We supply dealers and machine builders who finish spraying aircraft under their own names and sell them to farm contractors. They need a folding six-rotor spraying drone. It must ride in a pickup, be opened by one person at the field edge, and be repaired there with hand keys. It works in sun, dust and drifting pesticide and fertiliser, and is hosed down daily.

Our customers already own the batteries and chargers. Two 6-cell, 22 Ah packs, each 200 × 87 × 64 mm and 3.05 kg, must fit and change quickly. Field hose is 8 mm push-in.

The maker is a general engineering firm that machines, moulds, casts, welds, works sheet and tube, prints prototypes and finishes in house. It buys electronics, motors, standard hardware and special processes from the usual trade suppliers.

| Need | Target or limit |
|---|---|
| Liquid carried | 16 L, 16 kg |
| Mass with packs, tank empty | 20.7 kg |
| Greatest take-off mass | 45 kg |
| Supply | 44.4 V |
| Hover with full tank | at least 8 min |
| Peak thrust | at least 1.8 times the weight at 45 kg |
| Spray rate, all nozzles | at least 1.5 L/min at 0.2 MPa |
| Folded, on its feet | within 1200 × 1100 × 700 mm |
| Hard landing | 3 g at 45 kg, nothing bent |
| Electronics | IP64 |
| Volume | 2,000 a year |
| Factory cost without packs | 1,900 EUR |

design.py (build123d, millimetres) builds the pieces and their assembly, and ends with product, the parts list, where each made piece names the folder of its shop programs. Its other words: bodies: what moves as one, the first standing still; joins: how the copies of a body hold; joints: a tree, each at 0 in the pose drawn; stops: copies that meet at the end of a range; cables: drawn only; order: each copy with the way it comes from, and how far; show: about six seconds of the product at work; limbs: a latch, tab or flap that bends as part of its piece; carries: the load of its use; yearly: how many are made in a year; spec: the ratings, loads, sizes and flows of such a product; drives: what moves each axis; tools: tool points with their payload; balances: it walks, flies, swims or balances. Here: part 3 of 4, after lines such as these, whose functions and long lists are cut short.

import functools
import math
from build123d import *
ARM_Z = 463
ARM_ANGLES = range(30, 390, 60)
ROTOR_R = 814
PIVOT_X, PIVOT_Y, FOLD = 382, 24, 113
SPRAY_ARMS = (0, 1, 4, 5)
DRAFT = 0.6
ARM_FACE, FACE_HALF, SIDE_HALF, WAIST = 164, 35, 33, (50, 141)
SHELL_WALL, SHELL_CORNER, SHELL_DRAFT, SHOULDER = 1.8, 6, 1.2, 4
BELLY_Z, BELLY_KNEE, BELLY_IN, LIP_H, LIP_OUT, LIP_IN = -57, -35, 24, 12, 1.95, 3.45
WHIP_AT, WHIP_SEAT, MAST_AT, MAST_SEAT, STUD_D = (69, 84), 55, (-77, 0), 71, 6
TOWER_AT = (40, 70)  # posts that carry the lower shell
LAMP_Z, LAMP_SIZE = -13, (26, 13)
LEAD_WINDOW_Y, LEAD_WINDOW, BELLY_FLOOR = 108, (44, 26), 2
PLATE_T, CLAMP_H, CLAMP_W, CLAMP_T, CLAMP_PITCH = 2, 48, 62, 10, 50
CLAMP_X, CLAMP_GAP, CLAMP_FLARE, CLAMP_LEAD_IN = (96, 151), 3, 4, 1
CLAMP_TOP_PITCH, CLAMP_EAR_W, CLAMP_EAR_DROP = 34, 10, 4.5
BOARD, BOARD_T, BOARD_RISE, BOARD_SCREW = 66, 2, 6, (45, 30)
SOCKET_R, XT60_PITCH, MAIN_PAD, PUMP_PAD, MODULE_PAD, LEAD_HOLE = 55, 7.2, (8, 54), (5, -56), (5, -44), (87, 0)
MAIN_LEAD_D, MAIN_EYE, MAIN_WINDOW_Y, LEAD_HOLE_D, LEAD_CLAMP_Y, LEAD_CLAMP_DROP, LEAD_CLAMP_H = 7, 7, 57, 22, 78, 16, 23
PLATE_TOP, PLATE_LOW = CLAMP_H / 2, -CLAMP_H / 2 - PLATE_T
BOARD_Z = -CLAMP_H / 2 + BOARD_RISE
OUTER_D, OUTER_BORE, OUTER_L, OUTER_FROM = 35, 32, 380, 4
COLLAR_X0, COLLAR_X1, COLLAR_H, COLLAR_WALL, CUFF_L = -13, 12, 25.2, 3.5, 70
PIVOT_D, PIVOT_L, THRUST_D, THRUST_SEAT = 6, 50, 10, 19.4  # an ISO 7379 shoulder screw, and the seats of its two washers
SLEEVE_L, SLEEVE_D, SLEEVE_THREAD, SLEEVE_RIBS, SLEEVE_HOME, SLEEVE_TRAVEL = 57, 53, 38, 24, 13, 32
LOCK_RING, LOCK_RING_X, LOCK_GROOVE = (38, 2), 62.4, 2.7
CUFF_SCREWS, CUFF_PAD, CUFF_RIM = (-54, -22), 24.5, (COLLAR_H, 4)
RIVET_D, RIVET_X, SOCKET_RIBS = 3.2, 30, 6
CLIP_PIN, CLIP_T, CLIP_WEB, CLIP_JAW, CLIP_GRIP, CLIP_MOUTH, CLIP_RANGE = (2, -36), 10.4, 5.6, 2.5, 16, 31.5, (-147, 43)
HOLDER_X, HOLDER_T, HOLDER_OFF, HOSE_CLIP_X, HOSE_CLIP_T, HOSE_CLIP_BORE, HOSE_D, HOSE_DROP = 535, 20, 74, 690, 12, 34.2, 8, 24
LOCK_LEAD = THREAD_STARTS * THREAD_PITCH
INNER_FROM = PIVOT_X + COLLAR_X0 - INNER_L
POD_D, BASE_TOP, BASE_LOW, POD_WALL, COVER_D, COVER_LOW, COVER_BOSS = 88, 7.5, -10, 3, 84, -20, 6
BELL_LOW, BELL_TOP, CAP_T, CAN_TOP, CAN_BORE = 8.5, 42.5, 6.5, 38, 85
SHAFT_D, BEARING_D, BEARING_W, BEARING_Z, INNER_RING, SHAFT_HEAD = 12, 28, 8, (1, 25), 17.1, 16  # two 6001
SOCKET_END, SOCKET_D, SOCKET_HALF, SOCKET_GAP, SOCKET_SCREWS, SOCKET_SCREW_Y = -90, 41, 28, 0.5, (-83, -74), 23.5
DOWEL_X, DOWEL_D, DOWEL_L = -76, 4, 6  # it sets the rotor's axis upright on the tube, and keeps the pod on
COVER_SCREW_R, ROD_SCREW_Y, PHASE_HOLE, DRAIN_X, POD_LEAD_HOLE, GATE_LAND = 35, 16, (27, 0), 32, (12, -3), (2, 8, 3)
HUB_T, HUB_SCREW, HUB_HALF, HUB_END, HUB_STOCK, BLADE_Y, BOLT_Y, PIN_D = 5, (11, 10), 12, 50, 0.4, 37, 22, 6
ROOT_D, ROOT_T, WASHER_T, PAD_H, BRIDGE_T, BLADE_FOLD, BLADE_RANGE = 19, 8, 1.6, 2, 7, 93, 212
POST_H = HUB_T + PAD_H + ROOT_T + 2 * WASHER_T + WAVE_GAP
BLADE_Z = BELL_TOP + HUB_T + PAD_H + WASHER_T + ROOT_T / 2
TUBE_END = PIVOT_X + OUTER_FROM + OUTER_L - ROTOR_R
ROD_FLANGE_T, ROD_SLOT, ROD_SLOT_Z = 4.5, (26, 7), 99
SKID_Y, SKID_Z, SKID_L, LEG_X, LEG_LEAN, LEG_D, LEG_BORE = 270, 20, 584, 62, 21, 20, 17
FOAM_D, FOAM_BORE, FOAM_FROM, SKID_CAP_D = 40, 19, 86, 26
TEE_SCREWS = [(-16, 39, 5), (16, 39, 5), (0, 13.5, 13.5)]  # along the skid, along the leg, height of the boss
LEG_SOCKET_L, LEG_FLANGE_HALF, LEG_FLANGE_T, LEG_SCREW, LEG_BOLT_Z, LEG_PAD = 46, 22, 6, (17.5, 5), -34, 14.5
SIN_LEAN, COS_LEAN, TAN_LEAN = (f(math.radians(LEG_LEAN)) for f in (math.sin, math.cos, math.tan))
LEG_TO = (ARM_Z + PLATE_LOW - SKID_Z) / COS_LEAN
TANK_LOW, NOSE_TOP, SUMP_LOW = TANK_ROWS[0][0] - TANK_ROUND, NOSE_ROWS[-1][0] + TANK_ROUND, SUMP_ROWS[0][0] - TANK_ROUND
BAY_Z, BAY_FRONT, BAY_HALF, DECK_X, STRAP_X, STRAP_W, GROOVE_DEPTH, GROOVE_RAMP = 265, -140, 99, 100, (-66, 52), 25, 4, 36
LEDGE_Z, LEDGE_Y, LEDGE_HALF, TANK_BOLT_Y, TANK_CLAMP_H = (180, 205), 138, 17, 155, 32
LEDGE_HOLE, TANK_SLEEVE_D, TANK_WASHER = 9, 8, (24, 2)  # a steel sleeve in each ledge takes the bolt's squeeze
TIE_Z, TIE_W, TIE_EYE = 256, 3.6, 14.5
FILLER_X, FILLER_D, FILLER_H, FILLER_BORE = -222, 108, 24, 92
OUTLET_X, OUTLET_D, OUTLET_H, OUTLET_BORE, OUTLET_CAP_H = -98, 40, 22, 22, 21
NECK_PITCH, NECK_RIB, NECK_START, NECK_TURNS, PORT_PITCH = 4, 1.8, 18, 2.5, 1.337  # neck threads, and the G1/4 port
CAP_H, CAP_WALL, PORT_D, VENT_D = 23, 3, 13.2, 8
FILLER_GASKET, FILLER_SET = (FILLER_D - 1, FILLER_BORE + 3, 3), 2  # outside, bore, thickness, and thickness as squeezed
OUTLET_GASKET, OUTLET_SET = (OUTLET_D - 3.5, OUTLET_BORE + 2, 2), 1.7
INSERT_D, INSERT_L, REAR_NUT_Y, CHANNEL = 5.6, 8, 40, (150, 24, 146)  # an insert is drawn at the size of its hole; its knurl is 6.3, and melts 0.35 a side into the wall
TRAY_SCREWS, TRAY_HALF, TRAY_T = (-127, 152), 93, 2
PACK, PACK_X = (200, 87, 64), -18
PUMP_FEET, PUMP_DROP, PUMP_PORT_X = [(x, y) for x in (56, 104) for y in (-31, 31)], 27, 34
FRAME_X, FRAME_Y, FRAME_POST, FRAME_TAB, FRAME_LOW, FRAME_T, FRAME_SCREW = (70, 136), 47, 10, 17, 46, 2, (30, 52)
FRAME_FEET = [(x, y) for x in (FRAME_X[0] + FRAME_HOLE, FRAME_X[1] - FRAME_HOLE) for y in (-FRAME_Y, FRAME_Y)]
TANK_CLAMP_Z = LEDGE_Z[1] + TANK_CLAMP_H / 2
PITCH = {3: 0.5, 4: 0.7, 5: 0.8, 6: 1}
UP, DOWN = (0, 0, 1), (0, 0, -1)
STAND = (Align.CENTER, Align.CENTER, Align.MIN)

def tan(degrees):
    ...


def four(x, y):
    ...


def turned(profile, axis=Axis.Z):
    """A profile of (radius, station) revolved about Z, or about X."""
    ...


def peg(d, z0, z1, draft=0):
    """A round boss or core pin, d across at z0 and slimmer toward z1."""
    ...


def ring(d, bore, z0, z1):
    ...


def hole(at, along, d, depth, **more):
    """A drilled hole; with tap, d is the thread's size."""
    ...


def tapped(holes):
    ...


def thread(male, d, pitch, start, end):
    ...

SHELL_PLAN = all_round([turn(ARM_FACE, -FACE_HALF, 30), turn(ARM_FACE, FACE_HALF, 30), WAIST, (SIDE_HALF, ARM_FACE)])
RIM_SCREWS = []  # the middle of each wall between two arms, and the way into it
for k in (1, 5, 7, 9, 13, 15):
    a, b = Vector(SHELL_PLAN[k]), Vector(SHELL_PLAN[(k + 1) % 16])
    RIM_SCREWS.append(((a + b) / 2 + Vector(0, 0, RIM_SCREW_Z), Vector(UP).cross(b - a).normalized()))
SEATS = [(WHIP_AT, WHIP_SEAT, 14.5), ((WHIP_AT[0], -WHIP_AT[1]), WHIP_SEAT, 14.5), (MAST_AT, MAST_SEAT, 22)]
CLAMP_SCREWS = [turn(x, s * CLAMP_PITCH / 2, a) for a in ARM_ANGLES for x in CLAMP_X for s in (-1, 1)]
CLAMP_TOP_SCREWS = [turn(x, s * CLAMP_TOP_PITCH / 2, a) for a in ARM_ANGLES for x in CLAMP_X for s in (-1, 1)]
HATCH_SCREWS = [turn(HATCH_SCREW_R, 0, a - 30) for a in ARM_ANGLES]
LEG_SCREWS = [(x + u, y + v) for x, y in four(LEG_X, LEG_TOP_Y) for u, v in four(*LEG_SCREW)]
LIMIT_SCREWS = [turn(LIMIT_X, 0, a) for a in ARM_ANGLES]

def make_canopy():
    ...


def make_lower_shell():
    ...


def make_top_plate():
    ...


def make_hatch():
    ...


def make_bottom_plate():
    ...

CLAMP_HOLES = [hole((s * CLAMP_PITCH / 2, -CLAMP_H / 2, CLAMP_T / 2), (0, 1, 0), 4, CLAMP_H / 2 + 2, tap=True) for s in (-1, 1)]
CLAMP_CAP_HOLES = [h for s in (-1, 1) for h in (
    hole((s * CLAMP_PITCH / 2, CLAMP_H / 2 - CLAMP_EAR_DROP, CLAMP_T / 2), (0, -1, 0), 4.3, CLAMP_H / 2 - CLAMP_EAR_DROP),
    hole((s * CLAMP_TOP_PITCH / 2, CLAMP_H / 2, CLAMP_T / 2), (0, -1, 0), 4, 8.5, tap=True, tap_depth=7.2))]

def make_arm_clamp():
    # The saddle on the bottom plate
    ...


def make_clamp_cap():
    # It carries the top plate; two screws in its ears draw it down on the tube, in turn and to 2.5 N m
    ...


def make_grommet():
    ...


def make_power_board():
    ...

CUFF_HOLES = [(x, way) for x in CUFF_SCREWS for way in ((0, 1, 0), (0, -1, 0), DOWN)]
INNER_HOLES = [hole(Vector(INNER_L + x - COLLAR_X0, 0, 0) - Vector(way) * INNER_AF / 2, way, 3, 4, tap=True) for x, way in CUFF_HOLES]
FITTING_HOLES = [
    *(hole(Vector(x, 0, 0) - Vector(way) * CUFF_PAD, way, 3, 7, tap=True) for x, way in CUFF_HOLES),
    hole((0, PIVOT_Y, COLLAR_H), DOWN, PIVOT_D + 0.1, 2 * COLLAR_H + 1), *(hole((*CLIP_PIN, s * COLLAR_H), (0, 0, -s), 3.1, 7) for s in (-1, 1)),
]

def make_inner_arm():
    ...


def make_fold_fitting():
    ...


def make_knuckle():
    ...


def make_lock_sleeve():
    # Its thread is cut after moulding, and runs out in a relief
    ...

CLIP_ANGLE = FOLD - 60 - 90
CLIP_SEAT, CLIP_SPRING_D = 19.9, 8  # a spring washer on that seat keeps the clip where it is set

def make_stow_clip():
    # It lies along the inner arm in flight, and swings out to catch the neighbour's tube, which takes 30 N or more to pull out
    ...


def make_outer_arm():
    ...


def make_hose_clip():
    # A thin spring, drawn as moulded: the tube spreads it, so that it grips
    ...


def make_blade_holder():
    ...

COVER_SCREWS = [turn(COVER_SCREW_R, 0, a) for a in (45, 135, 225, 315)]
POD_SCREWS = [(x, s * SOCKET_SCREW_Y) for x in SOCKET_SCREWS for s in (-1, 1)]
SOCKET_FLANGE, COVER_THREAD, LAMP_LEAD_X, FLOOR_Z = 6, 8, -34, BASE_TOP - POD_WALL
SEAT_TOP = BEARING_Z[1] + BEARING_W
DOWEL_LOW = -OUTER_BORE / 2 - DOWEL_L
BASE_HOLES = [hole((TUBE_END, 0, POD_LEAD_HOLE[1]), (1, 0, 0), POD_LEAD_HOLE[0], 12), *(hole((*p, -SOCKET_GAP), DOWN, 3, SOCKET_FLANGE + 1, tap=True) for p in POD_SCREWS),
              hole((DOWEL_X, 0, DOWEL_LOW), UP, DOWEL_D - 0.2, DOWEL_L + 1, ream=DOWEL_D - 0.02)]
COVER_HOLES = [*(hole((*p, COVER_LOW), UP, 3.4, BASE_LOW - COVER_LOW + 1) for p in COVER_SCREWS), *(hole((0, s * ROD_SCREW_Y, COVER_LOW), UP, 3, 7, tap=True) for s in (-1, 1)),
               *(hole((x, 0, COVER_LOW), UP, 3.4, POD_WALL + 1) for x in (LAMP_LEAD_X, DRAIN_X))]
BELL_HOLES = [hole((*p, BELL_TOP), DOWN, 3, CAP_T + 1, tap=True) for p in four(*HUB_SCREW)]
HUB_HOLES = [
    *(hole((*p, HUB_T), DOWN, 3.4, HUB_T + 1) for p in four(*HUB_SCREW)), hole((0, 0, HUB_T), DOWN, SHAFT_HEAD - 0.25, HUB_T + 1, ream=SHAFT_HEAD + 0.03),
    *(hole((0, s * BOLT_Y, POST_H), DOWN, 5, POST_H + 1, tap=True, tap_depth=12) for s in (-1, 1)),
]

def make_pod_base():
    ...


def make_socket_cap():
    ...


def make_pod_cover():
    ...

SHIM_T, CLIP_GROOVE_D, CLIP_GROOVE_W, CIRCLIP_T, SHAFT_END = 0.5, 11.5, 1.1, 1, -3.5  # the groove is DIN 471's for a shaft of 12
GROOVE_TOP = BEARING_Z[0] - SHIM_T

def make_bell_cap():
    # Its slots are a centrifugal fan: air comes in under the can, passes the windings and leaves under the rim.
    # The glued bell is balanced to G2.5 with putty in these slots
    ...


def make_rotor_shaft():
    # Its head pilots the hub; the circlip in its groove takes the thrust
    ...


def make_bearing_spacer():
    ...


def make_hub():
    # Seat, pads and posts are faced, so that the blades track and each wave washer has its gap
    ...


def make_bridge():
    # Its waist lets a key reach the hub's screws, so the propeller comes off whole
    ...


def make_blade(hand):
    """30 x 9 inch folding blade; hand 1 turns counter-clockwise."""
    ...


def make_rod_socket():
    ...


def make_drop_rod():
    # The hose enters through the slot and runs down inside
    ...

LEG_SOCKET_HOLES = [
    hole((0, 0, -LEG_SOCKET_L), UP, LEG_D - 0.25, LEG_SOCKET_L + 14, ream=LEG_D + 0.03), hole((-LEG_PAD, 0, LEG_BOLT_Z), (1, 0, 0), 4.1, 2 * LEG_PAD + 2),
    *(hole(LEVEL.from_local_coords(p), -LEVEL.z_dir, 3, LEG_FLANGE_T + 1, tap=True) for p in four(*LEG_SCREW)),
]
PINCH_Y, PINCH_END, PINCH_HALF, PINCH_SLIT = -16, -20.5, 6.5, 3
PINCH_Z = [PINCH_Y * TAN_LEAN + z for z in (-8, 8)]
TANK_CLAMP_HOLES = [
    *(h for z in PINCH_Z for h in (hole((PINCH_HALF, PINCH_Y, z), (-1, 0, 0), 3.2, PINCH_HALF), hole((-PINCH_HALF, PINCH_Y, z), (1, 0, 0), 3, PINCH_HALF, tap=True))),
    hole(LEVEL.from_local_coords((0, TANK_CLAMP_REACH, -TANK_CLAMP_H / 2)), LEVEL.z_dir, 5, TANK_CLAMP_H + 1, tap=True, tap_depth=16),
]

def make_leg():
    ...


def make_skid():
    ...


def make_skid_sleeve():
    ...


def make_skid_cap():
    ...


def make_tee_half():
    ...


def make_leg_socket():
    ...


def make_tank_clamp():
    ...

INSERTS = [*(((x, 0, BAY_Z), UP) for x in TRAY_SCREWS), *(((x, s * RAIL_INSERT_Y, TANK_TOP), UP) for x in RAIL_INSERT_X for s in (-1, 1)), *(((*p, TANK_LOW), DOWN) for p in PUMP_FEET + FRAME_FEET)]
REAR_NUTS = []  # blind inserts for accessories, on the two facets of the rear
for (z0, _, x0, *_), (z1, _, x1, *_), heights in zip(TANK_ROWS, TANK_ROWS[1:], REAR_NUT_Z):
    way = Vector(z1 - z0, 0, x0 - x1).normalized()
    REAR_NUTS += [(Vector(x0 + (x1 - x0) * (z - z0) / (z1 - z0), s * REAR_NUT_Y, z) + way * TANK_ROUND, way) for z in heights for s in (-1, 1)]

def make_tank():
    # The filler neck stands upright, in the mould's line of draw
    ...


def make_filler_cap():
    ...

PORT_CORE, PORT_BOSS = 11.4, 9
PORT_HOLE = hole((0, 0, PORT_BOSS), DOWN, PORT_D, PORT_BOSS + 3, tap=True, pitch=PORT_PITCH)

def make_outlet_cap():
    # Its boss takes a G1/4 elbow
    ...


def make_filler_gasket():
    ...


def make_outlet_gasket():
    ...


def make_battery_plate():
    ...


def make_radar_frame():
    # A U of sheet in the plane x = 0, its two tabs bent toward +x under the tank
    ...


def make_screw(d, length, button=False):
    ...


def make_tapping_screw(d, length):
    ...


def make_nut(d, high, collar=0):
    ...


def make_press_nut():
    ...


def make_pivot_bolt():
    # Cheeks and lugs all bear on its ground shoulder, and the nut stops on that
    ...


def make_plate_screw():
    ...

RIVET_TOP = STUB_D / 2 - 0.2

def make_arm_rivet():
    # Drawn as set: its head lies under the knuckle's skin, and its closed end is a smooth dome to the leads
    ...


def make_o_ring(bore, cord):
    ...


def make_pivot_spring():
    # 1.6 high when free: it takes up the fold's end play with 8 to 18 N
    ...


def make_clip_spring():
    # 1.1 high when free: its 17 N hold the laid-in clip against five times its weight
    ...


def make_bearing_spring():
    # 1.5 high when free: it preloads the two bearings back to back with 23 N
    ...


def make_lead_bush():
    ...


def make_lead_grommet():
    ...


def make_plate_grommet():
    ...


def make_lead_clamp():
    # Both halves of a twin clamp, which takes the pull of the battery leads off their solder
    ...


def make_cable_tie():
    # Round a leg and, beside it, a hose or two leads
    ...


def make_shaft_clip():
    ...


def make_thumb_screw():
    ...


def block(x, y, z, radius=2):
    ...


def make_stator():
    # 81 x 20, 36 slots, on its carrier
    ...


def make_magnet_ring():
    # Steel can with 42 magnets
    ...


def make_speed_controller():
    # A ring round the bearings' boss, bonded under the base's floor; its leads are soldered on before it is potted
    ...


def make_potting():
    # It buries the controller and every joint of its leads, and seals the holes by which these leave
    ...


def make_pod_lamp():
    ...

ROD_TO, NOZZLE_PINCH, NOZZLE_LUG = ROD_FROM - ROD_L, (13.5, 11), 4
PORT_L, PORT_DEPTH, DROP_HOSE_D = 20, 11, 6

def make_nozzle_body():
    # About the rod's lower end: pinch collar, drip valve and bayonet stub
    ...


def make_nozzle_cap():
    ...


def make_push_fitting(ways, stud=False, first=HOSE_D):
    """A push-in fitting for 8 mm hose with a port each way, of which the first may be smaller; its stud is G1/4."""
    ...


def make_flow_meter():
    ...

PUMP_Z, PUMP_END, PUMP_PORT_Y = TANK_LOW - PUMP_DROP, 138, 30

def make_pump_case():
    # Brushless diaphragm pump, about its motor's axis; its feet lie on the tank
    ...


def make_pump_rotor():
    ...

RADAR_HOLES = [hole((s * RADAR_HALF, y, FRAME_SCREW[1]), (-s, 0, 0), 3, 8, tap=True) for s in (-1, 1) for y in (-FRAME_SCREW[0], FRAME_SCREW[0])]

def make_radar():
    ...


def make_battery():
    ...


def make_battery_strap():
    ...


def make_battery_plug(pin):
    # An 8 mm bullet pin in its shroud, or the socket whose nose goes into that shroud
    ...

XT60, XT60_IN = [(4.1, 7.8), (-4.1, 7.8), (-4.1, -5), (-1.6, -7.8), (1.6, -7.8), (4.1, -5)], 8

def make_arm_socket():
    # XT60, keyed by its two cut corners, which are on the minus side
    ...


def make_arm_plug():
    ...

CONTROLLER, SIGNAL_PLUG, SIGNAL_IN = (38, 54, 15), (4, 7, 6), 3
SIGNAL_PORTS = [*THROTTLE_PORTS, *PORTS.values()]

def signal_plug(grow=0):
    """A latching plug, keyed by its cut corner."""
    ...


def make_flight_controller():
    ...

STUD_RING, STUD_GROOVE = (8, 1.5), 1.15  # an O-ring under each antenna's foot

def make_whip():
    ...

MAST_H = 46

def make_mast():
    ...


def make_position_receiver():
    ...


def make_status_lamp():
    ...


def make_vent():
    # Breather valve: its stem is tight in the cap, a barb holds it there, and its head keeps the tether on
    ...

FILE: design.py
def make_strainer():
    r = FILLER_BORE / 2
    with BuildPart() as basket:
        add(turned([(0, -46), (r - 9, -46), (r - 0.3, -3), (r - 0.3, 0), (r + 0.9, 0), (r + 0.9, 1), (r - 1.3, 1), (r - 1.3, -3), (r - 9.8, -45), (0, -45)]))
        with BuildSketch(Plane.XY.offset(-46)):
            with GridLocations(4, 0, 13, 1):
                Rectangle(2, 46)
        extrude(amount=1, mode=Mode.SUBTRACT)
    return basket.part


def make_outlet_screen():
    # The cage of an 80 mesh thimble, whose flange is shut in between neck and cap; its mesh is left out
    r, high = OUTLET_BORE / 2 - 0.2, 45
    with BuildPart() as cage:
        add(turned([(r - 1.5, 0), (r + 1, 0), (r + 1, OUTLET_SET - 0.1), (r, OUTLET_SET - 0.1), (r, high), (0, high), (0, high - 1.5), (r - 1.5, high - 1.5)]))
        for z in (8, 27):
            with Locations((0, 0, z)):
                for angle in (0, 90):
                    Box(3 * r, 9, 15, rotation=(0, 0, angle), align=STAND, mode=Mode.SUBTRACT)
    return cage.part


TETHER_W, TETHER_T, TETHER_EYE = 14, 2, 102.3


def make_tether():
    # A rubber strap from the cap's vent over the front to a ring round the neck; z = 0 is the cap's top
    drop, reach = CAP_WALL + FILLER_SET + FILLER_H, FILLER_D / 2
    way = [(-13, 1), (-24, 3.5), (-48, 13), (-68, 11), (-75, -6), (-70, 5 - drop), (-reach - 5, 1 - drop)]
    with BuildPart() as tether:
        with BuildSketch(Plane.XZ):
            with BuildLine():
                Spline(*way, tangents=((-1, 0), (1, 0)))
            trace(line_width=TETHER_T - 0.2)
        extrude(amount=TETHER_W / 2, both=True)
        add(ring(30, VENT_D + 1, 0, TETHER_T))
        add(ring(FILLER_D + 12, TETHER_EYE, -drop, TETHER_T - drop))
    return tether.part


# ---- Places

BODY = Pos(0, 0, ARM_Z)
ARMS = [BODY * Rot(0, 0, angle) for angle in ARM_ANGLES]
FOLDS = [arm * Pos(PIVOT_X, 0, 0) for arm in ARMS]
SWUNG = [fold * Pos(0, PIVOT_Y) * Rot(0, 0, FOLD) * Pos(0, -PIVOT_Y) for fold in FOLDS]
PODS = [swung * Pos(ROTOR_R - PIVOT_X, 0, 0) for swung in SWUNG]
SPRAY_PODS = [PODS[k] for k in SPRAY_ARMS]
BLADE_PIVOTS = [pod * Pos(0, s * BLADE_Y, BLADE_Z) * Rot(0, 0, s * (90 + BLADE_FOLD)) for pod in PODS for s in (-1, 1)]
SKIDS = [Rot(0, 0, angle) * Pos(0, -SKID_Y, SKID_Z) for angle in (0, 180)]
TEES = [skid * Pos(x, 0, 0) * Rot(-LEG_LEAN, 0, 0) for skid in SKIDS for x in (-LEG_X, LEG_X)]
LEG_TOPS = [tee * Pos(0, 0, LEG_TO) for tee in TEES]
TANK_CLAMPS = [tee * Pos(0, 0, (TANK_CLAMP_Z - SKID_Z) / COS_LEAN) for tee in TEES]
TANK_BOLTS = [(x, y) for y, xs in ((-TANK_BOLT_Y, (-LEG_X, LEG_X)), (TANK_BOLT_Y, (LEG_X, -LEG_X))) for x in xs]
ARM_SOCKETS = [BODY * Rot(0, 0, angle + 30) * Pos(SOCKET_R, 0, BOARD_Z + BOARD_T) for angle in ARM_ANGLES]
LOCK_TURNS = 360 * SLEEVE_TRAVEL / LOCK_LEAD
TIES = [tee * Pos(0, 0, (TIE_Z - SKID_Z) / COS_LEAN) * Rot(0, angle, 0) for tee, angle in zip(TEES, (0, 180))]
ON_AXIS, FLIP = Location(Plane.YZ), Rot(180, 0, 0)
FILLER = Pos(FILLER_X, 0, NOSE_TOP + FILLER_H)
OUTLET = Pos(OUTLET_X, 0, SUMP_LOW - OUTLET_H - OUTLET_SET)
PACK_Z, MODULE_Z, HATCH_TOP = BAY_Z + TRAY_T, BOARD_Z + BOARD_T + 3, PLATE_TOP + 2 * PLATE_T
POWER_MODULE, RECEIVER, REGULATOR = (28, 40, 12), (38, 44, 13), (34, 47, 24)
CONTROLLER_X, POWER_MODULE_X, RECEIVER_X, REGULATOR_X = -17, 22, 20, -34
SIGNAL_SEATS = BODY * Pos(CONTROLLER_X, 0, MODULE_Z + CONTROLLER[2] - SIGNAL_IN)
LEAD_CLAMP = BODY * Pos(0, LEAD_CLAMP_Y, PLATE_LOW)
LUG_FACE = COLLAR_H - PIVOT_Y * tan(DRAFT) + 0.04
CLIP_FACE = COLLAR_H + CLIP_PIN[1] * tan(DRAFT) + 0.03


def facing(at, way):
    return Location(Plane(at, z_dir=way))


def point(place, x=0, y=0, z=0):
    return [round(v, 3) for v in (place * Pos(x, y, z)).position]


def heading(place, x, y, z):
    return [round(b - a, 5) for a, b in zip(place.position, (place * Pos(x, y, z)).position)]


REDUCER = Pos(-42, 0, -56) * Rot(0, 45, 0)
OUTLET_ELBOW = OUTLET * Pos(0, 0, -22) * Rot(0, 0, 90)
PUMP_ELBOWS = [Pos(PUMP_PORT_X, s * (PUMP_PORT_Y + PORT_L), PUMP_Z) * Rot(0, 0, 135 + 45 * s) for s in (-1, 1)]
FLOW_METER = Pos(-42, 62, 74)
HOSE_TEES = [Pos(-34, -54, 78), Pos(92, -140, 352) * Rot(0, 0, 90), Pos(128, 128, 372) * Rot(0, 0, -30)]
COUPLER = Pos(-122, -66, 42) * Rot(0, 0, 30)
RED_PLUGS, RED_SOCKET = [facing((200, -62, 240), (0.62, 0.3, -0.72)), facing((196, 8, 256), (0.3, 0.25, -0.92))], facing((16, 178, 310), (0.2, 0.25, -0.95))
BLACK_SOCKETS, BLACK_PLUG = [facing((208, 22, 246), (0.45, 0.35, -0.82)), facing((135, 72, 284), (0.75, 0.6, -0.25))], facing((-14, 178, 312), (0.2, 0.25, -0.95))
BALANCE_PLUGS = [facing((128, -42, 280), (0.8, 0, -0.5)), facing((126, 58, 277), (0.9, 0, -0.3))]

if __name__ == "__main__":
    fitting, knuckle, sleeve, stow_clip = make_fold_fitting(), make_knuckle(), make_lock_sleeve(), make_stow_clip()
    arm_clamp, clamp_cap, grommet, inner_arm, outer_arm = make_arm_clamp(), make_clamp_cap(), make_grommet(), make_inner_arm(), make_outer_arm()
    hose_clip, holder, pod_base, socket_cap, pod_cover = make_hose_clip(), make_blade_holder(), make_pod_base(), make_socket_cap(), make_pod_cover()
    bell_cap, shaft, spacer, hub, bridge = make_bell_cap(), make_rotor_shaft(), make_bearing_spacer(), make_hub(), make_bridge()
    blade_ccw, blade_cw, rod_socket, drop_rod = make_blade(1), make_blade(-1), make_rod_socket(), make_drop_rod()
    leg, skid, skid_sleeve, skid_cap, tee_half = make_leg(), make_skid(), make_skid_sleeve(), make_skid_cap(), make_tee_half()
    leg_socket, tank_clamp, radar_frame = make_leg_socket(), make_tank_clamp(), make_radar_frame()
    stator, magnet_ring, speed_controller, pod_lamp = make_stator(), make_magnet_ring(), make_speed_controller(), make_pod_lamp()
    inner_ring, outer_ring = ring(INNER_RING, SHAFT_D, 0, BEARING_W), ring(BEARING_D, INNER_RING + 0.6, 0, BEARING_W)
    nozzle, nozzle_cap, battery, strap, whip = make_nozzle_body(), make_nozzle_cap(), make_battery(), make_battery_strap(), make_whip()
    reducer, elbow = make_push_fitting([(1, 0, 0), (-1, 0, 0)], first=DROP_HOSE_D), make_push_fitting([(1, 0, 0), (0, 1, 0)])
    hose_tee, battery_plug, battery_socket = make_push_fitting([(1, 0, 0), (-1, 0, 0), (0, -1, 0)]), make_battery_plug(True), make_battery_plug(False)
    arm_socket, arm_plug, press_nut, shaft_clip = make_arm_socket(), make_arm_plug(), make_press_nut(), make_shaft_clip()
    balance_plug, small_plug, lead_grommet, lead_bush, cable_tie = block(18, 5, 9, 1), signal_plug(), make_lead_grommet(), make_lead_bush(), make_cable_tie()
    potting, lock_ring, antenna_seal = make_potting(), make_o_ring(*LOCK_RING), make_o_ring(*STUD_RING)
    pivot_spring, bearing_spring, blade_spring, clip_spring = make_pivot_spring(), make_bearing_spring(), ring(12, 6.4, 0, 0.5), make_clip_spring()
    m3 = {length: make_screw(3, length) for length in (6, 8, 10, 12, 16, 30, 35, 55)}
    m4 = {length: make_screw(4, length) for length in (8, 10, 12, 30, 35)}
    m5 = {length: make_screw(5, length) for length in (16, 40)}
    button_m4, rim_screw, cuff_screw = make_screw(4, 10, button=True), make_tapping_screw(2.2, 6.5), make_screw(3, 6, button=True)
    pivot_bolt, arm_rivet, pod_dowel = make_pivot_bolt(), make_arm_rivet(), peg(DOWEL_D, 0, DOWEL_L)
    nut_m4, lock_m3, lock_m4, lock_m5, thin_m6 = make_nut(4, 3.2), make_nut(3, 2.4, 4), make_nut(4, 3.2, 5), make_nut(5, 4.7, 6.2), make_nut(6, 3.2)
    standoff, pivot_washer, shaft_shim = ring(7, 3.2, 0, BOARD_RISE), ring(THRUST_D, PIVOT_D + 0.1, -1, 0), ring(17, SHAFT_D + 0.1, 0, SHIM_T)
    blade_washer, blade_pin, insert = ring(14, PIN_D + 0.2, 0, WASHER_T), peg(PIN_D, 0, 22), ring(INSERT_D, 4, -INSERT_L, 0)
    tank_washer, tank_sleeve = ring(TANK_WASHER[0], 5.3, -TANK_WASHER[1], 0), ring(TANK_SLEEVE_D, 5.3, *LEDGE_Z)

    assembly = Compound(children=[
        BODY * make_lower_shell(),  # Lower shell-1
        BODY * make_canopy(),  # Canopy-1
        BODY * Pos(0, 0, PLATE_LOW) * make_bottom_plate(),  # Bottom plate-1
        BODY * Pos(0, 0, PLATE_TOP) * make_top_plate(),  # Top plate-1
        BODY * Pos(0, 0, PLATE_TOP + PLATE_T) * make_hatch(),  # Hatch-1
        *[arm * Pos(x - CLAMP_T / 2, 0, 0) * ON_AXIS * arm_clamp for arm in ARMS for x in CLAMP_X],  # Arm clamp
        *[arm * Pos(x - CLAMP_T / 2, 0, 0) * ON_AXIS * clamp_cap for arm in ARMS for x in CLAMP_X],  # Clamp cap
        *[BODY * Pos(*p, PLATE_TOP - CLAMP_EAR_DROP) * m4[30] for p in CLAMP_SCREWS],  # Clamp screw
        *[BODY * Pos(*p, PLATE_TOP + PLATE_T) * m4[8] for p in CLAMP_TOP_SCREWS],  # Clamp top screw
        *[BODY * Pos(*p, PLATE_LOW) * FLIP * m4[10] for p in CLAMP_SCREWS],  # Clamp foot screw
        *[BODY * Pos(*p, PLATE_LOW) * FLIP * m4[12] for p in LIMIT_SCREWS],  # Limit screw
        *[BODY * Pos(*p, -PLATE_TOP) * nut_m4 for p in LIMIT_SCREWS],  # Limit nut
        *[BODY * Pos(*p, PLATE_TOP) * FLIP * press_nut for p in HATCH_SCREWS],  # Hatch nut
        *[BODY * Pos(*p, HATCH_TOP) * m3[6] for p in HATCH_SCREWS],  # Hatch screw

        *[BODY * Pos(*p, PLATE_LOW - 2) * FLIP * m3[6] for p in four(*TOWER_AT)],  # Shell screw
        *[BODY * Pos(*p, -PLATE_TOP) * press_nut for p in four(*TOWER_AT)],  # Shell nut
        *[BODY * facing(at + way * 0.08, -way) * rim_screw for at, way in RIM_SCREWS],  # Rim screw
        *[arm * Pos(ARM_FACE, 0, 0) * ON_AXIS * grommet for arm in ARMS],  # Grommet
        *[BODY * Pos(0, y, z) * lead_grommet for y, z in ((-LEAD_WINDOW_Y, BELLY_Z), (LEAD_WINDOW_Y, BELLY_Z), (MAIN_WINDOW_Y, PLATE_LOW))],  # Lead grommet
        BODY * Pos(*LEAD_HOLE, PLATE_LOW) * make_plate_grommet(),  # Plate grommet-1
        LEAD_CLAMP * make_lead_clamp(),  # Lead clamp-1
        LEAD_CLAMP * Pos(0, 0, -LEAD_CLAMP_H) * FLIP * m3[30],  # Lead clamp screw-1
        LEAD_CLAMP * Pos(0, 0, PLATE_T) * press_nut,  # Lead clamp nut-1
        BODY * Pos(0, 0, BOARD_Z) * make_power_board(),  # Power board-1
        *[BODY * Pos(*p, -PLATE_TOP) * standoff for p in four(*BOARD_SCREW)],  # Standoff
        *[BODY * Pos(*p, BOARD_Z + BOARD_T) * m3[12] for p in four(*BOARD_SCREW)],  # Board screw
        *[BODY * Pos(*p, PLATE_LOW) * FLIP * press_nut for p in four(*BOARD_SCREW)],  # Board nut
        *[place * arm_socket for place in ARM_SOCKETS],  # Arm socket
        *[place * Pos(0, 0, XT60_IN) * arm_plug for place in ARM_SOCKETS],  # Arm plug
        BODY * Pos(0, 0, MODULE_Z - 3) * block(72, 48, 3),  # Foam tape-1
        BODY * Pos(CONTROLLER_X, 0, MODULE_Z) * make_flight_controller(),  # Flight controller-1
        *[SIGNAL_SEATS * Pos(*p) * small_plug for p in SIGNAL_PORTS],  # Signal plug
        BODY * Pos(POWER_MODULE_X, 0, MODULE_Z) * block(*POWER_MODULE),  # Power module-1
        BODY * Pos(RECEIVER_X, 0, HATCH_TOP) * block(*RECEIVER),  # Radio receiver-1
        BODY * Pos(REGULATOR_X, 0, HATCH_TOP) * block(*REGULATOR, 6),  # Pump regulator-1
        BODY * Pos(SHELL_PLAN[0][0] + LAMP_Z * tan(SHELL_DRAFT), 0, LAMP_Z) * Rot(0, SHELL_DRAFT, 0) * ON_AXIS * make_status_lamp(),  # Status lamp-1
        *[BODY * Pos(*at, z) * whip for at, z, d in SEATS[:2]],  # Whip antenna
        BODY * Pos(*MAST_AT, MAST_SEAT) * make_mast(),  # Mast-1
        BODY * Pos(*MAST_AT, MAST_SEAT + MAST_H) * make_position_receiver(),  # Position receiver-1
        *[BODY * Pos(*at, z + STUD_GROOVE / 2) * antenna_seal for at, z, d in SEATS],  # Antenna seal
        *[BODY * Pos(*at, z - SHELL_WALL) * FLIP * thin_m6 for at, z, d in SEATS],  # Antenna nut
        *[arm * Pos(INNER_FROM, 0, 0) * inner_arm for arm in ARMS],  # Inner arm
        *[fold * fitting for fold in FOLDS],  # Fold fitting
        *[fold * facing(Vector(x, 0, 0) - Vector(way) * CUFF_PAD, -Vector(way)) * cuff_screw for fold in FOLDS for x, way in CUFF_HOLES],  # Cuff screw
        *[fold * Pos(0, PIVOT_Y, LUG_FACE) * pivot_bolt for fold in FOLDS],  # Pivot bolt
        *[fold * Pos(0, PIVOT_Y, LUG_FACE - PIVOT_L) * FLIP * lock_m5 for fold in FOLDS],  # Pivot nut
        *[swung * Pos(0, PIVOT_Y, -THRUST_SEAT) * pivot_washer for swung in SWUNG],  # Pivot washer
        *[swung * Pos(0, PIVOT_Y, THRUST_SEAT - 0.2) * pivot_spring for swung in SWUNG],  # Pivot spring
        *[fold * Pos(*CLIP_PIN) * Rot(0, 0, CLIP_ANGLE) * stow_clip for fold in FOLDS],  # Stow clip
        *[fold * Pos(*CLIP_PIN, CLIP_SEAT - 0.2) * clip_spring for fold in FOLDS],  # Clip spring
        *[fold * Pos(*CLIP_PIN, CLIP_FACE) * m3[55] for fold in FOLDS],  # Clip screw
        *[fold * Pos(*CLIP_PIN, -CLIP_FACE) * FLIP * lock_m3 for fold in FOLDS],  # Clip nut
        *[swung * knuckle for swung in SWUNG],  # Knuckle
        *[swung * Pos(OUTER_FROM, 0, 0) * ON_AXIS * outer_arm for swung in SWUNG],  # Outer arm
        *[swung * facing((RIVET_X, 0, s * RIVET_TOP), (0, 0, s)) * arm_rivet for swung in SWUNG for s in (1, -1)],  # Arm rivet
        *[swung * Pos(SLEEVE_HOME + SLEEVE_TRAVEL, 0, 0) * Rot(LOCK_TURNS, 0, 0) * ON_AXIS * sleeve for swung in SWUNG],  # Lock sleeve
        *[swung * Pos(LOCK_RING_X, 0, 0) * ON_AXIS * lock_ring for swung in SWUNG],  # Lock ring
        *[swung * Pos(HOSE_CLIP_X - PIVOT_X, 0, 0) * ON_AXIS * hose_clip for swung in SWUNG],  # Hose clip
        *[swung * Pos(HOLDER_X - PIVOT_X - HOLDER_T / 2, 0, 0) * ON_AXIS * holder for swung in SWUNG],  # Blade holder
        *[pod * pod_base for pod in PODS],  # Pod base
        *[pod * Pos(DOWEL_X, 0, DOWEL_LOW) * pod_dowel for pod in PODS],  # Pod dowel
        *[pod * Pos(TUBE_END + 3.4, 0, POD_LEAD_HOLE[1]) * ON_AXIS * lead_bush for pod in PODS],  # Lead bush
        *[pod * socket_cap for pod in PODS],  # Socket cap
        *[pod * Pos(*p, SOCKET_GAP + SOCKET_FLANGE) * m3[12] for pod in PODS for p in POD_SCREWS],  # Socket screw
        *[pod * pod_cover for pod in PODS],  # Pod cover
        *[pod * Pos(*p, COVER_LOW) * FLIP * m3[16] for pod in PODS for p in COVER_SCREWS],  # Cover screw
        *[pod * potting for pod in PODS],  # Potting
        *[pod * speed_controller for pod in PODS],  # Speed controller
        *[pod * pod_lamp for pod in PODS],  # Pod lamp
        *[pod * stator for pod in PODS],  # Stator
        *[pod * Pos(0, 0, z) * outer_ring for pod in PODS for z in BEARING_Z],  # Bearing outer ring
        *[pod * Pos(0, 0, z) * inner_ring for pod in PODS for z in BEARING_Z],  # Bearing inner ring
        *[pod * Pos(0, 0, BEARING_Z[0] + BEARING_W) * spacer for pod in PODS],  # Bearing spacer
        *[pod * Pos(0, 0, SEAT_TOP) * bearing_spring for pod in PODS],  # Bearing spring
        *[pod * shaft for pod in PODS],  # Rotor shaft
        *[pod * Pos(0, 0, GROOVE_TOP) * shaft_shim for pod in PODS],  # Shaft shim
        *[pod * Pos(0, 0, GROOVE_TOP - CIRCLIP_T) * shaft_clip for pod in PODS],  # Shaft clip
        *[pod * bell_cap for pod in PODS],  # Bell cap
        *[pod * magnet_ring for pod in PODS],  # Magnet ring
        *[pod * Pos(0, 0, BELL_TOP) * hub for pod in PODS],  # Hub
        *[pod * Pos(*p, BELL_TOP + HUB_T) * m3[10] for pod in PODS for p in four(*HUB_SCREW)],  # Hub screw
        *[pod * Pos(0, s * BLADE_Y, BELL_TOP + 0.5) * blade_pin for pod in PODS for s in (-1, 1)],  # Blade pin
        *[pivot * Pos(0, 0, z) * blade_washer for pivot in BLADE_PIVOTS for z in (-ROOT_T / 2 - WASHER_T, ROOT_T / 2)],  # Blade washer
        *[pivot * Pos(0, 0, ROOT_T / 2 + WASHER_T + 0.1) * blade_spring for pivot in BLADE_PIVOTS],  # Blade spring
        *[BLADE_PIVOTS[i] * blade_ccw for i in range(12) if i // 2 % 2 == 0],  # Blade CCW
        *[BLADE_PIVOTS[i] * blade_cw for i in range(12) if i // 2 % 2 == 1],  # Blade CW
        *[pod * Pos(0, 0, BELL_TOP + POST_H) * bridge for pod in PODS],  # Bridge
        *[pod * Pos(0, s * BOLT_Y, BELL_TOP + POST_H + BRIDGE_T) * m5[16] for pod in PODS for s in (-1, 1)],  # Bridge bolt
        *[pod * Pos(0, 0, COVER_LOW) * rod_socket for pod in SPRAY_PODS],  # Rod socket
        *[pod * Pos(0, s * ROD_SCREW_Y, COVER_LOW - ROD_FLANGE_T) * FLIP * m3[10] for pod in SPRAY_PODS for s in (-1, 1)],  # Rod screw
        *[pod * Pos(0, 0, ROD_TO) * drop_rod for pod in SPRAY_PODS],  # Drop rod
        *[pod * Pos(0, 0, ROD_TO) * nozzle for pod in SPRAY_PODS],  # Nozzle body
        *[pod * Pos(0, 0, ROD_TO) * nozzle_cap for pod in SPRAY_PODS],  # Nozzle cap
        *[pod * Pos(0, 0, ROD_TO) * facing((NOZZLE_LUG, *NOZZLE_PINCH), (1, 0, 0)) * m3[12] for pod in SPRAY_PODS],  # Nozzle screw
        *[pod * Pos(0, 0, ROD_TO) * facing((-NOZZLE_LUG, *NOZZLE_PINCH), (-1, 0, 0)) * lock_m3 for pod in SPRAY_PODS],  # Nozzle nut
        *[pod * REDUCER * reducer for pod in SPRAY_PODS],  # Hose reducer
        *[top * leg_socket for top in LEG_TOPS],  # Leg socket
        *[BODY * Pos(*p, -PLATE_TOP) * m3[8] for p in LEG_SCREWS],  # Leg socket screw
        *[top * leg for top in LEG_TOPS],  # Leg
        *[top * facing((s * LEG_PAD, 0, LEG_BOLT_Z), (s, 0, 0)) * m4[35] for top, s in zip(LEG_TOPS, (-1, 1, -1, 1))],  # Leg bolt
        *[top * facing((s * LEG_PAD, 0, LEG_BOLT_Z), (s, 0, 0)) * lock_m4 for top, s in zip(LEG_TOPS, (1, -1, 1, -1))],  # Leg nut
        *[place * Pos(-SKID_L / 2, 0, 0) * ON_AXIS * skid for place in SKIDS],  # Skid
        *[place * Rot(0, 0, a) * Pos(FOAM_FROM, 0, 0) * ON_AXIS * skid_sleeve for place in SKIDS for a in (0, 180)],  # Skid sleeve
        *[place * Rot(0, 0, a) * Pos(SKID_L / 2, 0, 0) * ON_AXIS * skid_cap for place in SKIDS for a in (0, 180)],  # Skid cap
        *[tee * Rot(0, 0, a) * tee_half for tee in TEES for a in (0, 180)],  # Tee half
        *[tee * facing((x, -high, z), (0, -1, 0)) * m3[16] for tee in TEES for x, z, high in TEE_SCREWS[:2]],  # Tee screw
        *[tee * facing((x, -high, z), (0, -1, 0)) * m3[35] for tee in TEES for x, z, high in TEE_SCREWS[2:]],  # Tee bolt
        *[tee * facing((x, high, z), (0, 1, 0)) * lock_m3 for tee in TEES for x, z, high in TEE_SCREWS],  # Tee nut
        *[place * tank_clamp for place in TANK_CLAMPS],  # Tank clamp
        *[place * facing((PINCH_HALF, PINCH_Y, z), (1, 0, 0)) * m3[12] for place in TANK_CLAMPS for z in PINCH_Z],  # Pinch screw
        *[place * cable_tie for place in TIES],  # Cable tie
        *[Pos(*p) * tank_sleeve for p in TANK_BOLTS],  # Tank sleeve
        *[Pos(*p, LEDGE_Z[0]) * tank_washer for p in TANK_BOLTS],  # Tank washer
        *[Pos(*p, LEDGE_Z[0] - TANK_WASHER[1]) * FLIP * m5[40] for p in TANK_BOLTS],  # Tank bolt
        Pos(0, 0, 0) * make_tank(),  # Tank-1
        *[facing(at, way) * insert for at, way in INSERTS],  # Tank insert
        *[facing(at, way) * insert for at, way in REAR_NUTS],  # Rear nut
        FILLER * make_strainer(),  # Strainer-1
        FILLER * Pos(0, 0, FILLER_SET - FILLER_GASKET[2]) * make_filler_gasket(),  # Filler gasket-1
        FILLER * Pos(0, 0, FILLER_SET) * make_filler_cap(),  # Filler cap-1
        FILLER * Pos(0, 0, FILLER_SET) * make_vent(),  # Vent-1
        FILLER * Pos(0, 0, FILLER_SET + CAP_WALL) * make_tether(),  # Tether-1
        OUTLET * make_outlet_gasket(),  # Outlet gasket-1
        OUTLET * make_outlet_screen(),  # Outlet screen-1
        OUTLET * FLIP * make_outlet_cap(),  # Outlet cap-1
        OUTLET_ELBOW * make_push_fitting([(1, 0, 0)], stud=True),  # Outlet elbow-1
        Pos(0, 0, PUMP_Z) * make_pump_case(),  # Pump case-1
        Pos(0, 0, PUMP_Z) * make_pump_rotor(),  # Pump rotor-1
        *[Pos(*p, TANK_LOW - 3) * FLIP * button_m4 for p in PUMP_FEET],  # Pump screw
        *[place * elbow for place in PUMP_ELBOWS],  # Pump elbow
        FLOW_METER * make_flow_meter(),  # Flow meter-1
        *[place * hose_tee for place in HOSE_TEES],  # Hose tee
        COUPLER * make_push_fitting([(1, 0, 0), (-1, 0, 0)]),  # Hose coupler-1
        *[Pos(x, 0, TANK_LOW) * Rot(0, 0, a) * radar_frame for x, a in zip(FRAME_X, (0, 180))],  # Radar frame
        *[Pos(*p, TANK_LOW - FRAME_T) * FLIP * button_m4 for p in FRAME_FEET],  # Frame screw
        Pos(sum(FRAME_X) / 2, 0, 0) * make_radar(),  # Radar-1
        *[facing((x, y, FRAME_SCREW[1]), (s, 0, 0)) * m3[8] for x, s in zip(FRAME_X, (-1, 1)) for y in (-FRAME_SCREW[0], FRAME_SCREW[0])],  # Radar screw
        Pos(0, 0, BAY_Z) * make_battery_plate(),  # Battery plate-1
        Pos(TRAY_SCREWS[0], 0, BAY_Z) * make_plate_screw(),  # Plate screw-1
        Pos(TRAY_SCREWS[1], 0, PACK_Z) * make_thumb_screw(),  # Thumb screw-1
        *[Pos(PACK_X, s * (PACK[1] / 2 + 0.2), PACK_Z) * battery for s in (-1, 1)],  # Battery
        *[Pos(x, 0, PACK_Z) * strap for x in STRAP_X],  # Battery strap
        *[place * battery_plug for place in RED_PLUGS],  # Red plug
        *[place * battery_socket for place in BLACK_SOCKETS],  # Black socket
        RED_SOCKET * battery_socket,  # Red socket-1
        BLACK_PLUG * battery_plug,  # Black plug-1
        *[place * balance_plug for place in BALANCE_PLUGS],  # Balance plug
    ])


# ---- The product

# Hatch, battery plate and drop rods carry little: they are of phenolic laminate, the tube ground to h8
AIRFRAME, CARBON, NYLON, CAST = "aluminium 6061-T6", "phenolic laminate", "PA6-GF30", "aluminium A380"
GRAPHITE = "#2a2a28 anodised"
BLACK, BLUE, WEAVE, ANODISED, PAINTED = "#1c1c1e plastic", "#2f7be8 plastic", "#2a2a28 plastic", "#1e1e20 anodised", "#1e1e20 paint"
MOTOR = "frameless outrunner motor 8120, 100 rpm/V, 44.4 V 80 A"
PUMP = "brushless motor 12 V 60 W with diaphragm pump head, 5 L/min, 0.35 MPa"
NOZZLE = "spray nozzle with drip valve, 6 mm push-in port and 110-015 flat fan tip behind its 100 mesh strainer, 0.5 L/min at 0.2 MPa"
POSITIONING = "satellite receiver and compass 5 V 0.5 W, on its mast"
STUD_THREAD = [thread(True, STUD_D, PITCH[STUD_D], (0, 0, 0), (0, 0, -8))]
INSERT = dict(what="knurled brass heat-set insert M4x8", finish="brass", grams=1, material="brass", threads=[thread(False, 4, PITCH[4], (0, 0, 0), (0, 0, -INSERT_L))])
BULLET = "8 mm gold bullet {}, 300 A and 400 A for 10 s"


def made(name, material, finish, **more):
    return name, {"folder": name.lower().replace(" ", "_"), "material": material, "finish": finish, **more}


def unit(name, what, finish, grams, material="plastic", **more):
    return name, {"bought": what, "finish": finish, "material": material, "grams": grams, **more}


def standard(what, *names):
    return [(name, {"bought": what, **({"finish": "stainless steel"} if what[:3] in ("ISO", "TAP") else {})}) for name in names]


PIECES = dict([
    made("Canopy", "ASA", BLUE), made("Lower shell", "ASA", BLUE),
    made("Top plate", AIRFRAME, GRAPHITE), made("Hatch", CARBON, WEAVE), made("Bottom plate", AIRFRAME, GRAPHITE),
    made("Arm clamp", "aluminium 6061-T6", ANODISED, threads=tapped(CLAMP_HOLES)), made("Clamp cap", "aluminium 6061-T6", ANODISED, threads=tapped(CLAMP_CAP_HOLES)),
    made("Grommet", "rubber EPDM", "black rubber"),
    made("Power board", "FR4", "black plastic"), made("Inner arm", "aluminium 6063-T6", "#303234 anodised", threads=tapped(INNER_HOLES)),
    made("Fold fitting", NYLON, BLACK, threads=tapped(FITTING_HOLES)), made("Knuckle", NYLON, BLACK), made("Lock sleeve", NYLON, BLACK),
    made("Stow clip", NYLON, BLACK), made("Outer arm", AIRFRAME, GRAPHITE), made("Hose clip", NYLON, BLACK, flexible=True), made("Blade holder", "foam", "#2e2e2c plastic"),
    made("Pod base", CAST, PAINTED, threads=tapped(BASE_HOLES + [hole((*p, BASE_LOW), UP, 3, COVER_THREAD, tap=True) for p in COVER_SCREWS])),
    made("Socket cap", CAST, PAINTED), made("Pod cover", CAST, PAINTED, threads=tapped(COVER_HOLES)),
    made("Bell cap", "aluminium 6061-T6", ANODISED, threads=tapped(BELL_HOLES)), made("Rotor shaft", "stainless steel 303", "stainless steel"),
    made("Bearing spacer", "aluminium 6061-T6", "aluminium"), made("Hub", CAST, PAINTED, threads=tapped(HUB_HOLES)), made("Bridge", CAST, PAINTED),
    made("Rod socket", NYLON, BLACK), made("Drop rod", CARBON, WEAVE),
    made("Leg socket", CAST, PAINTED, threads=tapped(LEG_SOCKET_HOLES)), made("Leg", AIRFRAME, GRAPHITE), made("Skid", "aluminium 6061-T6", ANODISED),
    made("Skid sleeve", "foam", "#262626 plastic"), made("Skid cap", "TPE", "black rubber"), made("Tee half", NYLON, BLACK),
    made("Tank clamp", "aluminium 6063-T6", ANODISED, threads=tapped(TANK_CLAMP_HOLES)),
    made("Tank", "HDPE", "#f0efe6 plastic"), made("Filler cap", "PP", BLACK),
    made("Outlet cap", "PP", "#f0efe6 plastic", threads=tapped([PORT_HOLE | {"depth": PORT_BOSS}])),
    made("Filler gasket", "foam", "black rubber"),  # closed-cell EPDM sponge, which a hand can squeeze
    made("Outlet gasket", "rubber EPDM", "black rubber"), made("Tether", "rubber EPDM", "black rubber"),
    made("Battery plate", CARBON, "#15181e plastic"), made("Radar frame", "aluminium 5052-H32", ANODISED),
    unit("Stator", MOTOR, "copper", 330, "steel"), unit("Magnet ring", MOTOR, "#1a1a1c paint", 175, "steel"),
    unit("Speed controller", "sealed field-oriented speed controller 12S 80 A", "black plastic", 95),
    unit("Potting", "heat-conducting potting resin, 1.5 W/mK", "grey plastic", 40, "resin"),
    unit("Pod lamp", "navigation lamp 5 V 1 W", "clear", 8),
    unit("Blade CCW", "folding propeller blade 30 x 9, counter-clockwise", "#4a4e4e plastic", 60, NYLON),
    unit("Blade CW", "folding propeller blade 30 x 9, clockwise", "#4a4e4e plastic", 60, NYLON),
    unit("Nozzle body", NOZZLE, BLACK, 32, "acetal (POM)"), unit("Nozzle cap", NOZZLE, "#19c48a plastic", 8, "acetal (POM)"),
    unit("Hose reducer", "push-in reducer 8 to 6", BLACK, 8), unit("Hose coupler", "push-in coupler 8", BLACK, 8), unit("Hose tee", "push-in tee 8", BLACK, 12),
    unit("Pump elbow", "push-in elbow 8", BLACK, 10),
    unit("Outlet elbow", "push-in elbow G1/4 to 8, with its sealing ring", BLACK, 18, threads=[thread(True, PORT_D, PORT_PITCH, (0, 0, 13), (0, 0, 21))]),
    unit("Pump case", PUMP, BLACK, 290), unit("Pump rotor", PUMP, ANODISED, 100, "steel"), unit("Flow meter", "turbine flow meter 5 V 0.1 W, with push-in ports 8", BLACK, 30),
    unit("Radar", "height radar 24 GHz, 12 V 2 W", BLACK, 95, threads=tapped(RADAR_HOLES)),
    unit("Battery", "lithium polymer battery 6S 22.2 V 22 Ah 25C, with protection and thermistor", "#1790e0 plastic", 3050),
    unit("Battery strap", "hook-and-loop strap 25 x 600", "black fabric", 14, "fabric"),
    unit("Red plug", BULLET.format("plug, red"), "#e8403a plastic", 16), unit("Red socket", BULLET.format("socket, red"), "#e8403a plastic", 16),
    unit("Black plug", BULLET.format("plug, anti-spark, black"), BLACK, 16), unit("Black socket", BULLET.format("socket, black"), BLACK, 16),
    unit("Balance plug", "JST-XH plug, 7 poles", "white plastic", 1), unit("Signal plug", "keyed latching signal plug, sealed, 1.25 pitch", "white plastic", 0.2),
    unit("Arm socket", "XT60 socket 60 A", "#f2b51c plastic", 4), unit("Arm plug", "XT60 plug 60 A", "#f2b51c plastic", 4),
    unit("Foam tape", "double-sided foam tape 3 mm", "grey plastic", 2, "foam"),
    unit("Flight controller", "agricultural flight controller 5 V 2 W", "#3a3c40 paint", 55, "aluminium"),
    unit("Power module", "power module 12S to 5 V 3 A and 12 V 1 A, fused", "#2a2c30 paint", 35, "aluminium"),
    unit("Radio receiver", "2.4 GHz receiver 5 V 1 W", BLACK, 25), unit("Pump regulator", "step-down pump controller 15-60 V to 12 V 6 A, fused", ANODISED, 55, "aluminium"),
    unit("Status lamp", "status lamp 5 V 1 W", "#c8c8cc plastic", 5),
    unit("Whip antenna", "whip antenna 2.4 GHz", BLACK, 10, threads=STUD_THREAD),
    unit("Mast", POSITIONING, BLACK, 14, threads=STUD_THREAD), unit("Position receiver", POSITIONING, "white plastic", 40),
    unit("Strainer", "filler strainer basket 92", "white plastic", 18, "PP"), unit("Vent", "tank breather valve", "black rubber", 4, "rubber EPDM"),
    unit("Outlet screen", "suction strainer 22 x 45, 80 mesh", "white plastic", 4, "PP"),
    unit("Thumb screw", "knurled thumb screw M4x8", "stainless steel", 9, "stainless steel", threads=[thread(True, 4, PITCH[4], (0, 0, 0), (0, 0, -8))]),

    unit("Lead grommet", "oblong rubber grommet 44 x 26", "black rubber", 3, "rubber EPDM"), unit("Lead bush", "rubber cable bush 12 x 10 x 6", "black rubber", 0.3, "rubber EPDM"),
    unit("Plate grommet", "rubber grommet 22", "black rubber", 1, "rubber EPDM"), unit("Lead clamp", "twin cable clamp 2 x 7", BLACK, 5, "PA6"), unit("Cable tie", "cable tie 3.6 x 140", "white plastic", 0.5, "PA6", flexible=True),
    unit("Tank insert", **INSERT), unit("Rear nut", **INSERT), unit("Tank sleeve", "spacer sleeve 5.3 x 8 x 25", "stainless steel", 5.5, "stainless steel"),
    unit("Plate screw", "DIN 923 shoulder screw M4 x 2.5", "stainless steel", 2, "stainless steel", threads=[thread(True, 4, PITCH[4], (0, 0, 0), (0, 0, -5))]),
    unit("Pivot bolt", "ISO 7379 shoulder screw 6 x 50, M5, class 12.9", "zinc steel", 15, "steel", threads=[thread(True, 5, PITCH[5], (0, 0, -PIVOT_L), (0, 0, -PIVOT_L - 9.5))]),
    unit("Arm rivet", "closed-end countersunk blind rivet 3.2 x 8", "stainless steel", 0.5, "stainless steel", set=True),
    unit("Standoff", "nylon spacer 3.2 x 7 x 6", "white plastic", 0.2, "PA6"), unit("Pivot washer", "acetal thrust washer 6.1 x 10 x 1", BLACK, 0.1, "acetal (POM)"),
    unit("Shaft shim", "shim washer 12 x 17 x 0.5", "stainless steel", 0.4, "stainless steel"), unit("Tank washer", "large washer 5.3 x 24 x 2", "blackened steel", 6.8, "stainless steel"),
    # The bearings are sealed, with C3 play for the tight seat
    *standard("BEARING 6001", "Bearing outer ring", "Bearing inner ring"), *standard("ISO2338 6x22", "Blade pin"), *standard("ISO2338 4x6", "Pod dowel"),
    unit("Shaft clip", "DIN 471 circlip 12 x 1", "stainless steel", 0.6, "stainless steel", flexible=True),
    unit("Bearing spring", "bowed spring washer 12.2 x 16 x 0.4, 1.5 free, 33 N/mm", "stainless steel", 0.3, "stainless steel", flexible=True),
    unit("Blade washer", "acetal thrust washer 6.2 x 14 x 1.6, thickness within 0.03", "white plastic", 0.3, "acetal (POM)"), *standard("DIN137 M6", "Blade spring"),
    unit("Clip spring", "bowed spring washer 3.2 x 8 x 0.2, 1.1 free, 57 N/mm", "stainless steel", 0.07, "stainless steel", flexible=True),
    unit("Pivot spring", "bowed spring washer 6.2 x 10 x 0.2, 1.6 free, 25 N/mm", "stainless steel", 0.1, "stainless steel", flexible=True),
    *standard("ORING {}x{}".format(*LOCK_RING), "Lock ring"), *standard("ORING {}x{}".format(*STUD_RING), "Antenna seal"),
    *standard("CLINCH M3", "Hatch nut", "Shell nut", "Board nut", "Lead clamp nut"),  # pressed in after the plates are anodised
    # Screws that end in metal without a nylon-insert nut are set with medium threadlocker
    *standard("ISO4762 M3x6", "Hatch screw", "Shell screw"), *standard("ISO4762 M3x8", "Leg socket screw", "Radar screw"), *standard("ISO4762 M3x10", "Hub screw", "Rod screw"),
    *standard("ISO4762 M3x12", "Socket screw", "Pinch screw", "Board screw", "Nozzle screw"), *standard("ISO4762 M3x16", "Cover screw", "Tee screw"),
    *standard("ISO4762 M3x30", "Lead clamp screw"), *standard("ISO4762 M3x35", "Tee bolt"), *standard("ISO4762 M3x55", "Clip screw"),
    *standard("ISO4762 M4x10", "Clamp foot screw"), *standard("ISO4762 M4x12", "Limit screw"), *standard("ISO4762 M4x35", "Leg bolt"),
    *standard("ISO4762 M4x8", "Clamp top screw"), *standard("ISO4762 M4x30", "Clamp screw"),
    *standard("ISO4762 M5x16", "Bridge bolt"), *standard("ISO4762 M5x40", "Tank bolt"),
    *standard("ISO7380 M4x10", "Pump screw", "Frame screw"), *standard("ISO7380 M3x6", "Cuff screw"), *standard("TAPPING 2.2x6.5", "Rim screw"),
    *standard("ISO4032 M4", "Limit nut"), *standard("ISO10511 M3", "Clip nut", "Tee nut", "Nozzle nut"),
    *standard("ISO10511 M4", "Leg nut"), *standard("ISO7040 M5", "Pivot nut"), *standard("ISO4035 M6", "Antenna nut"),
])


def some(name, count, group=0):
    """The names of one group of copies: those of one arm, or of one leg."""
    return [f"{name}-{group * count + i + 1}" for i in range(count)]


def put(copies, way=None, travel=60, **more):
    return {"put": [copies] if isinstance(copies, str) else copies, **({"from": list(way), "travel": travel} if way else {}), **more}


def each(copies, way, travel=60):
    return [put(copy, way, travel) for copy in copies]


def aside(name, steps, way=None, travel=60, **more):
    return [{"group": name, "steps": steps}, put("@" + name, way, travel, **more)]


def blades_of(k):
    return some("Blade CW" if k % 2 else "Blade CCW", 2, k // 2)


BODIES, JOINTS, JOINS, DRIVES, LIMBS = {"frame": []}, [], [], [], []
JAW_BEND, JAW_OPEN = (10, 15), 6
UNFOLDED = {f"fold {n}": -FOLD for n in range(1, 7)}
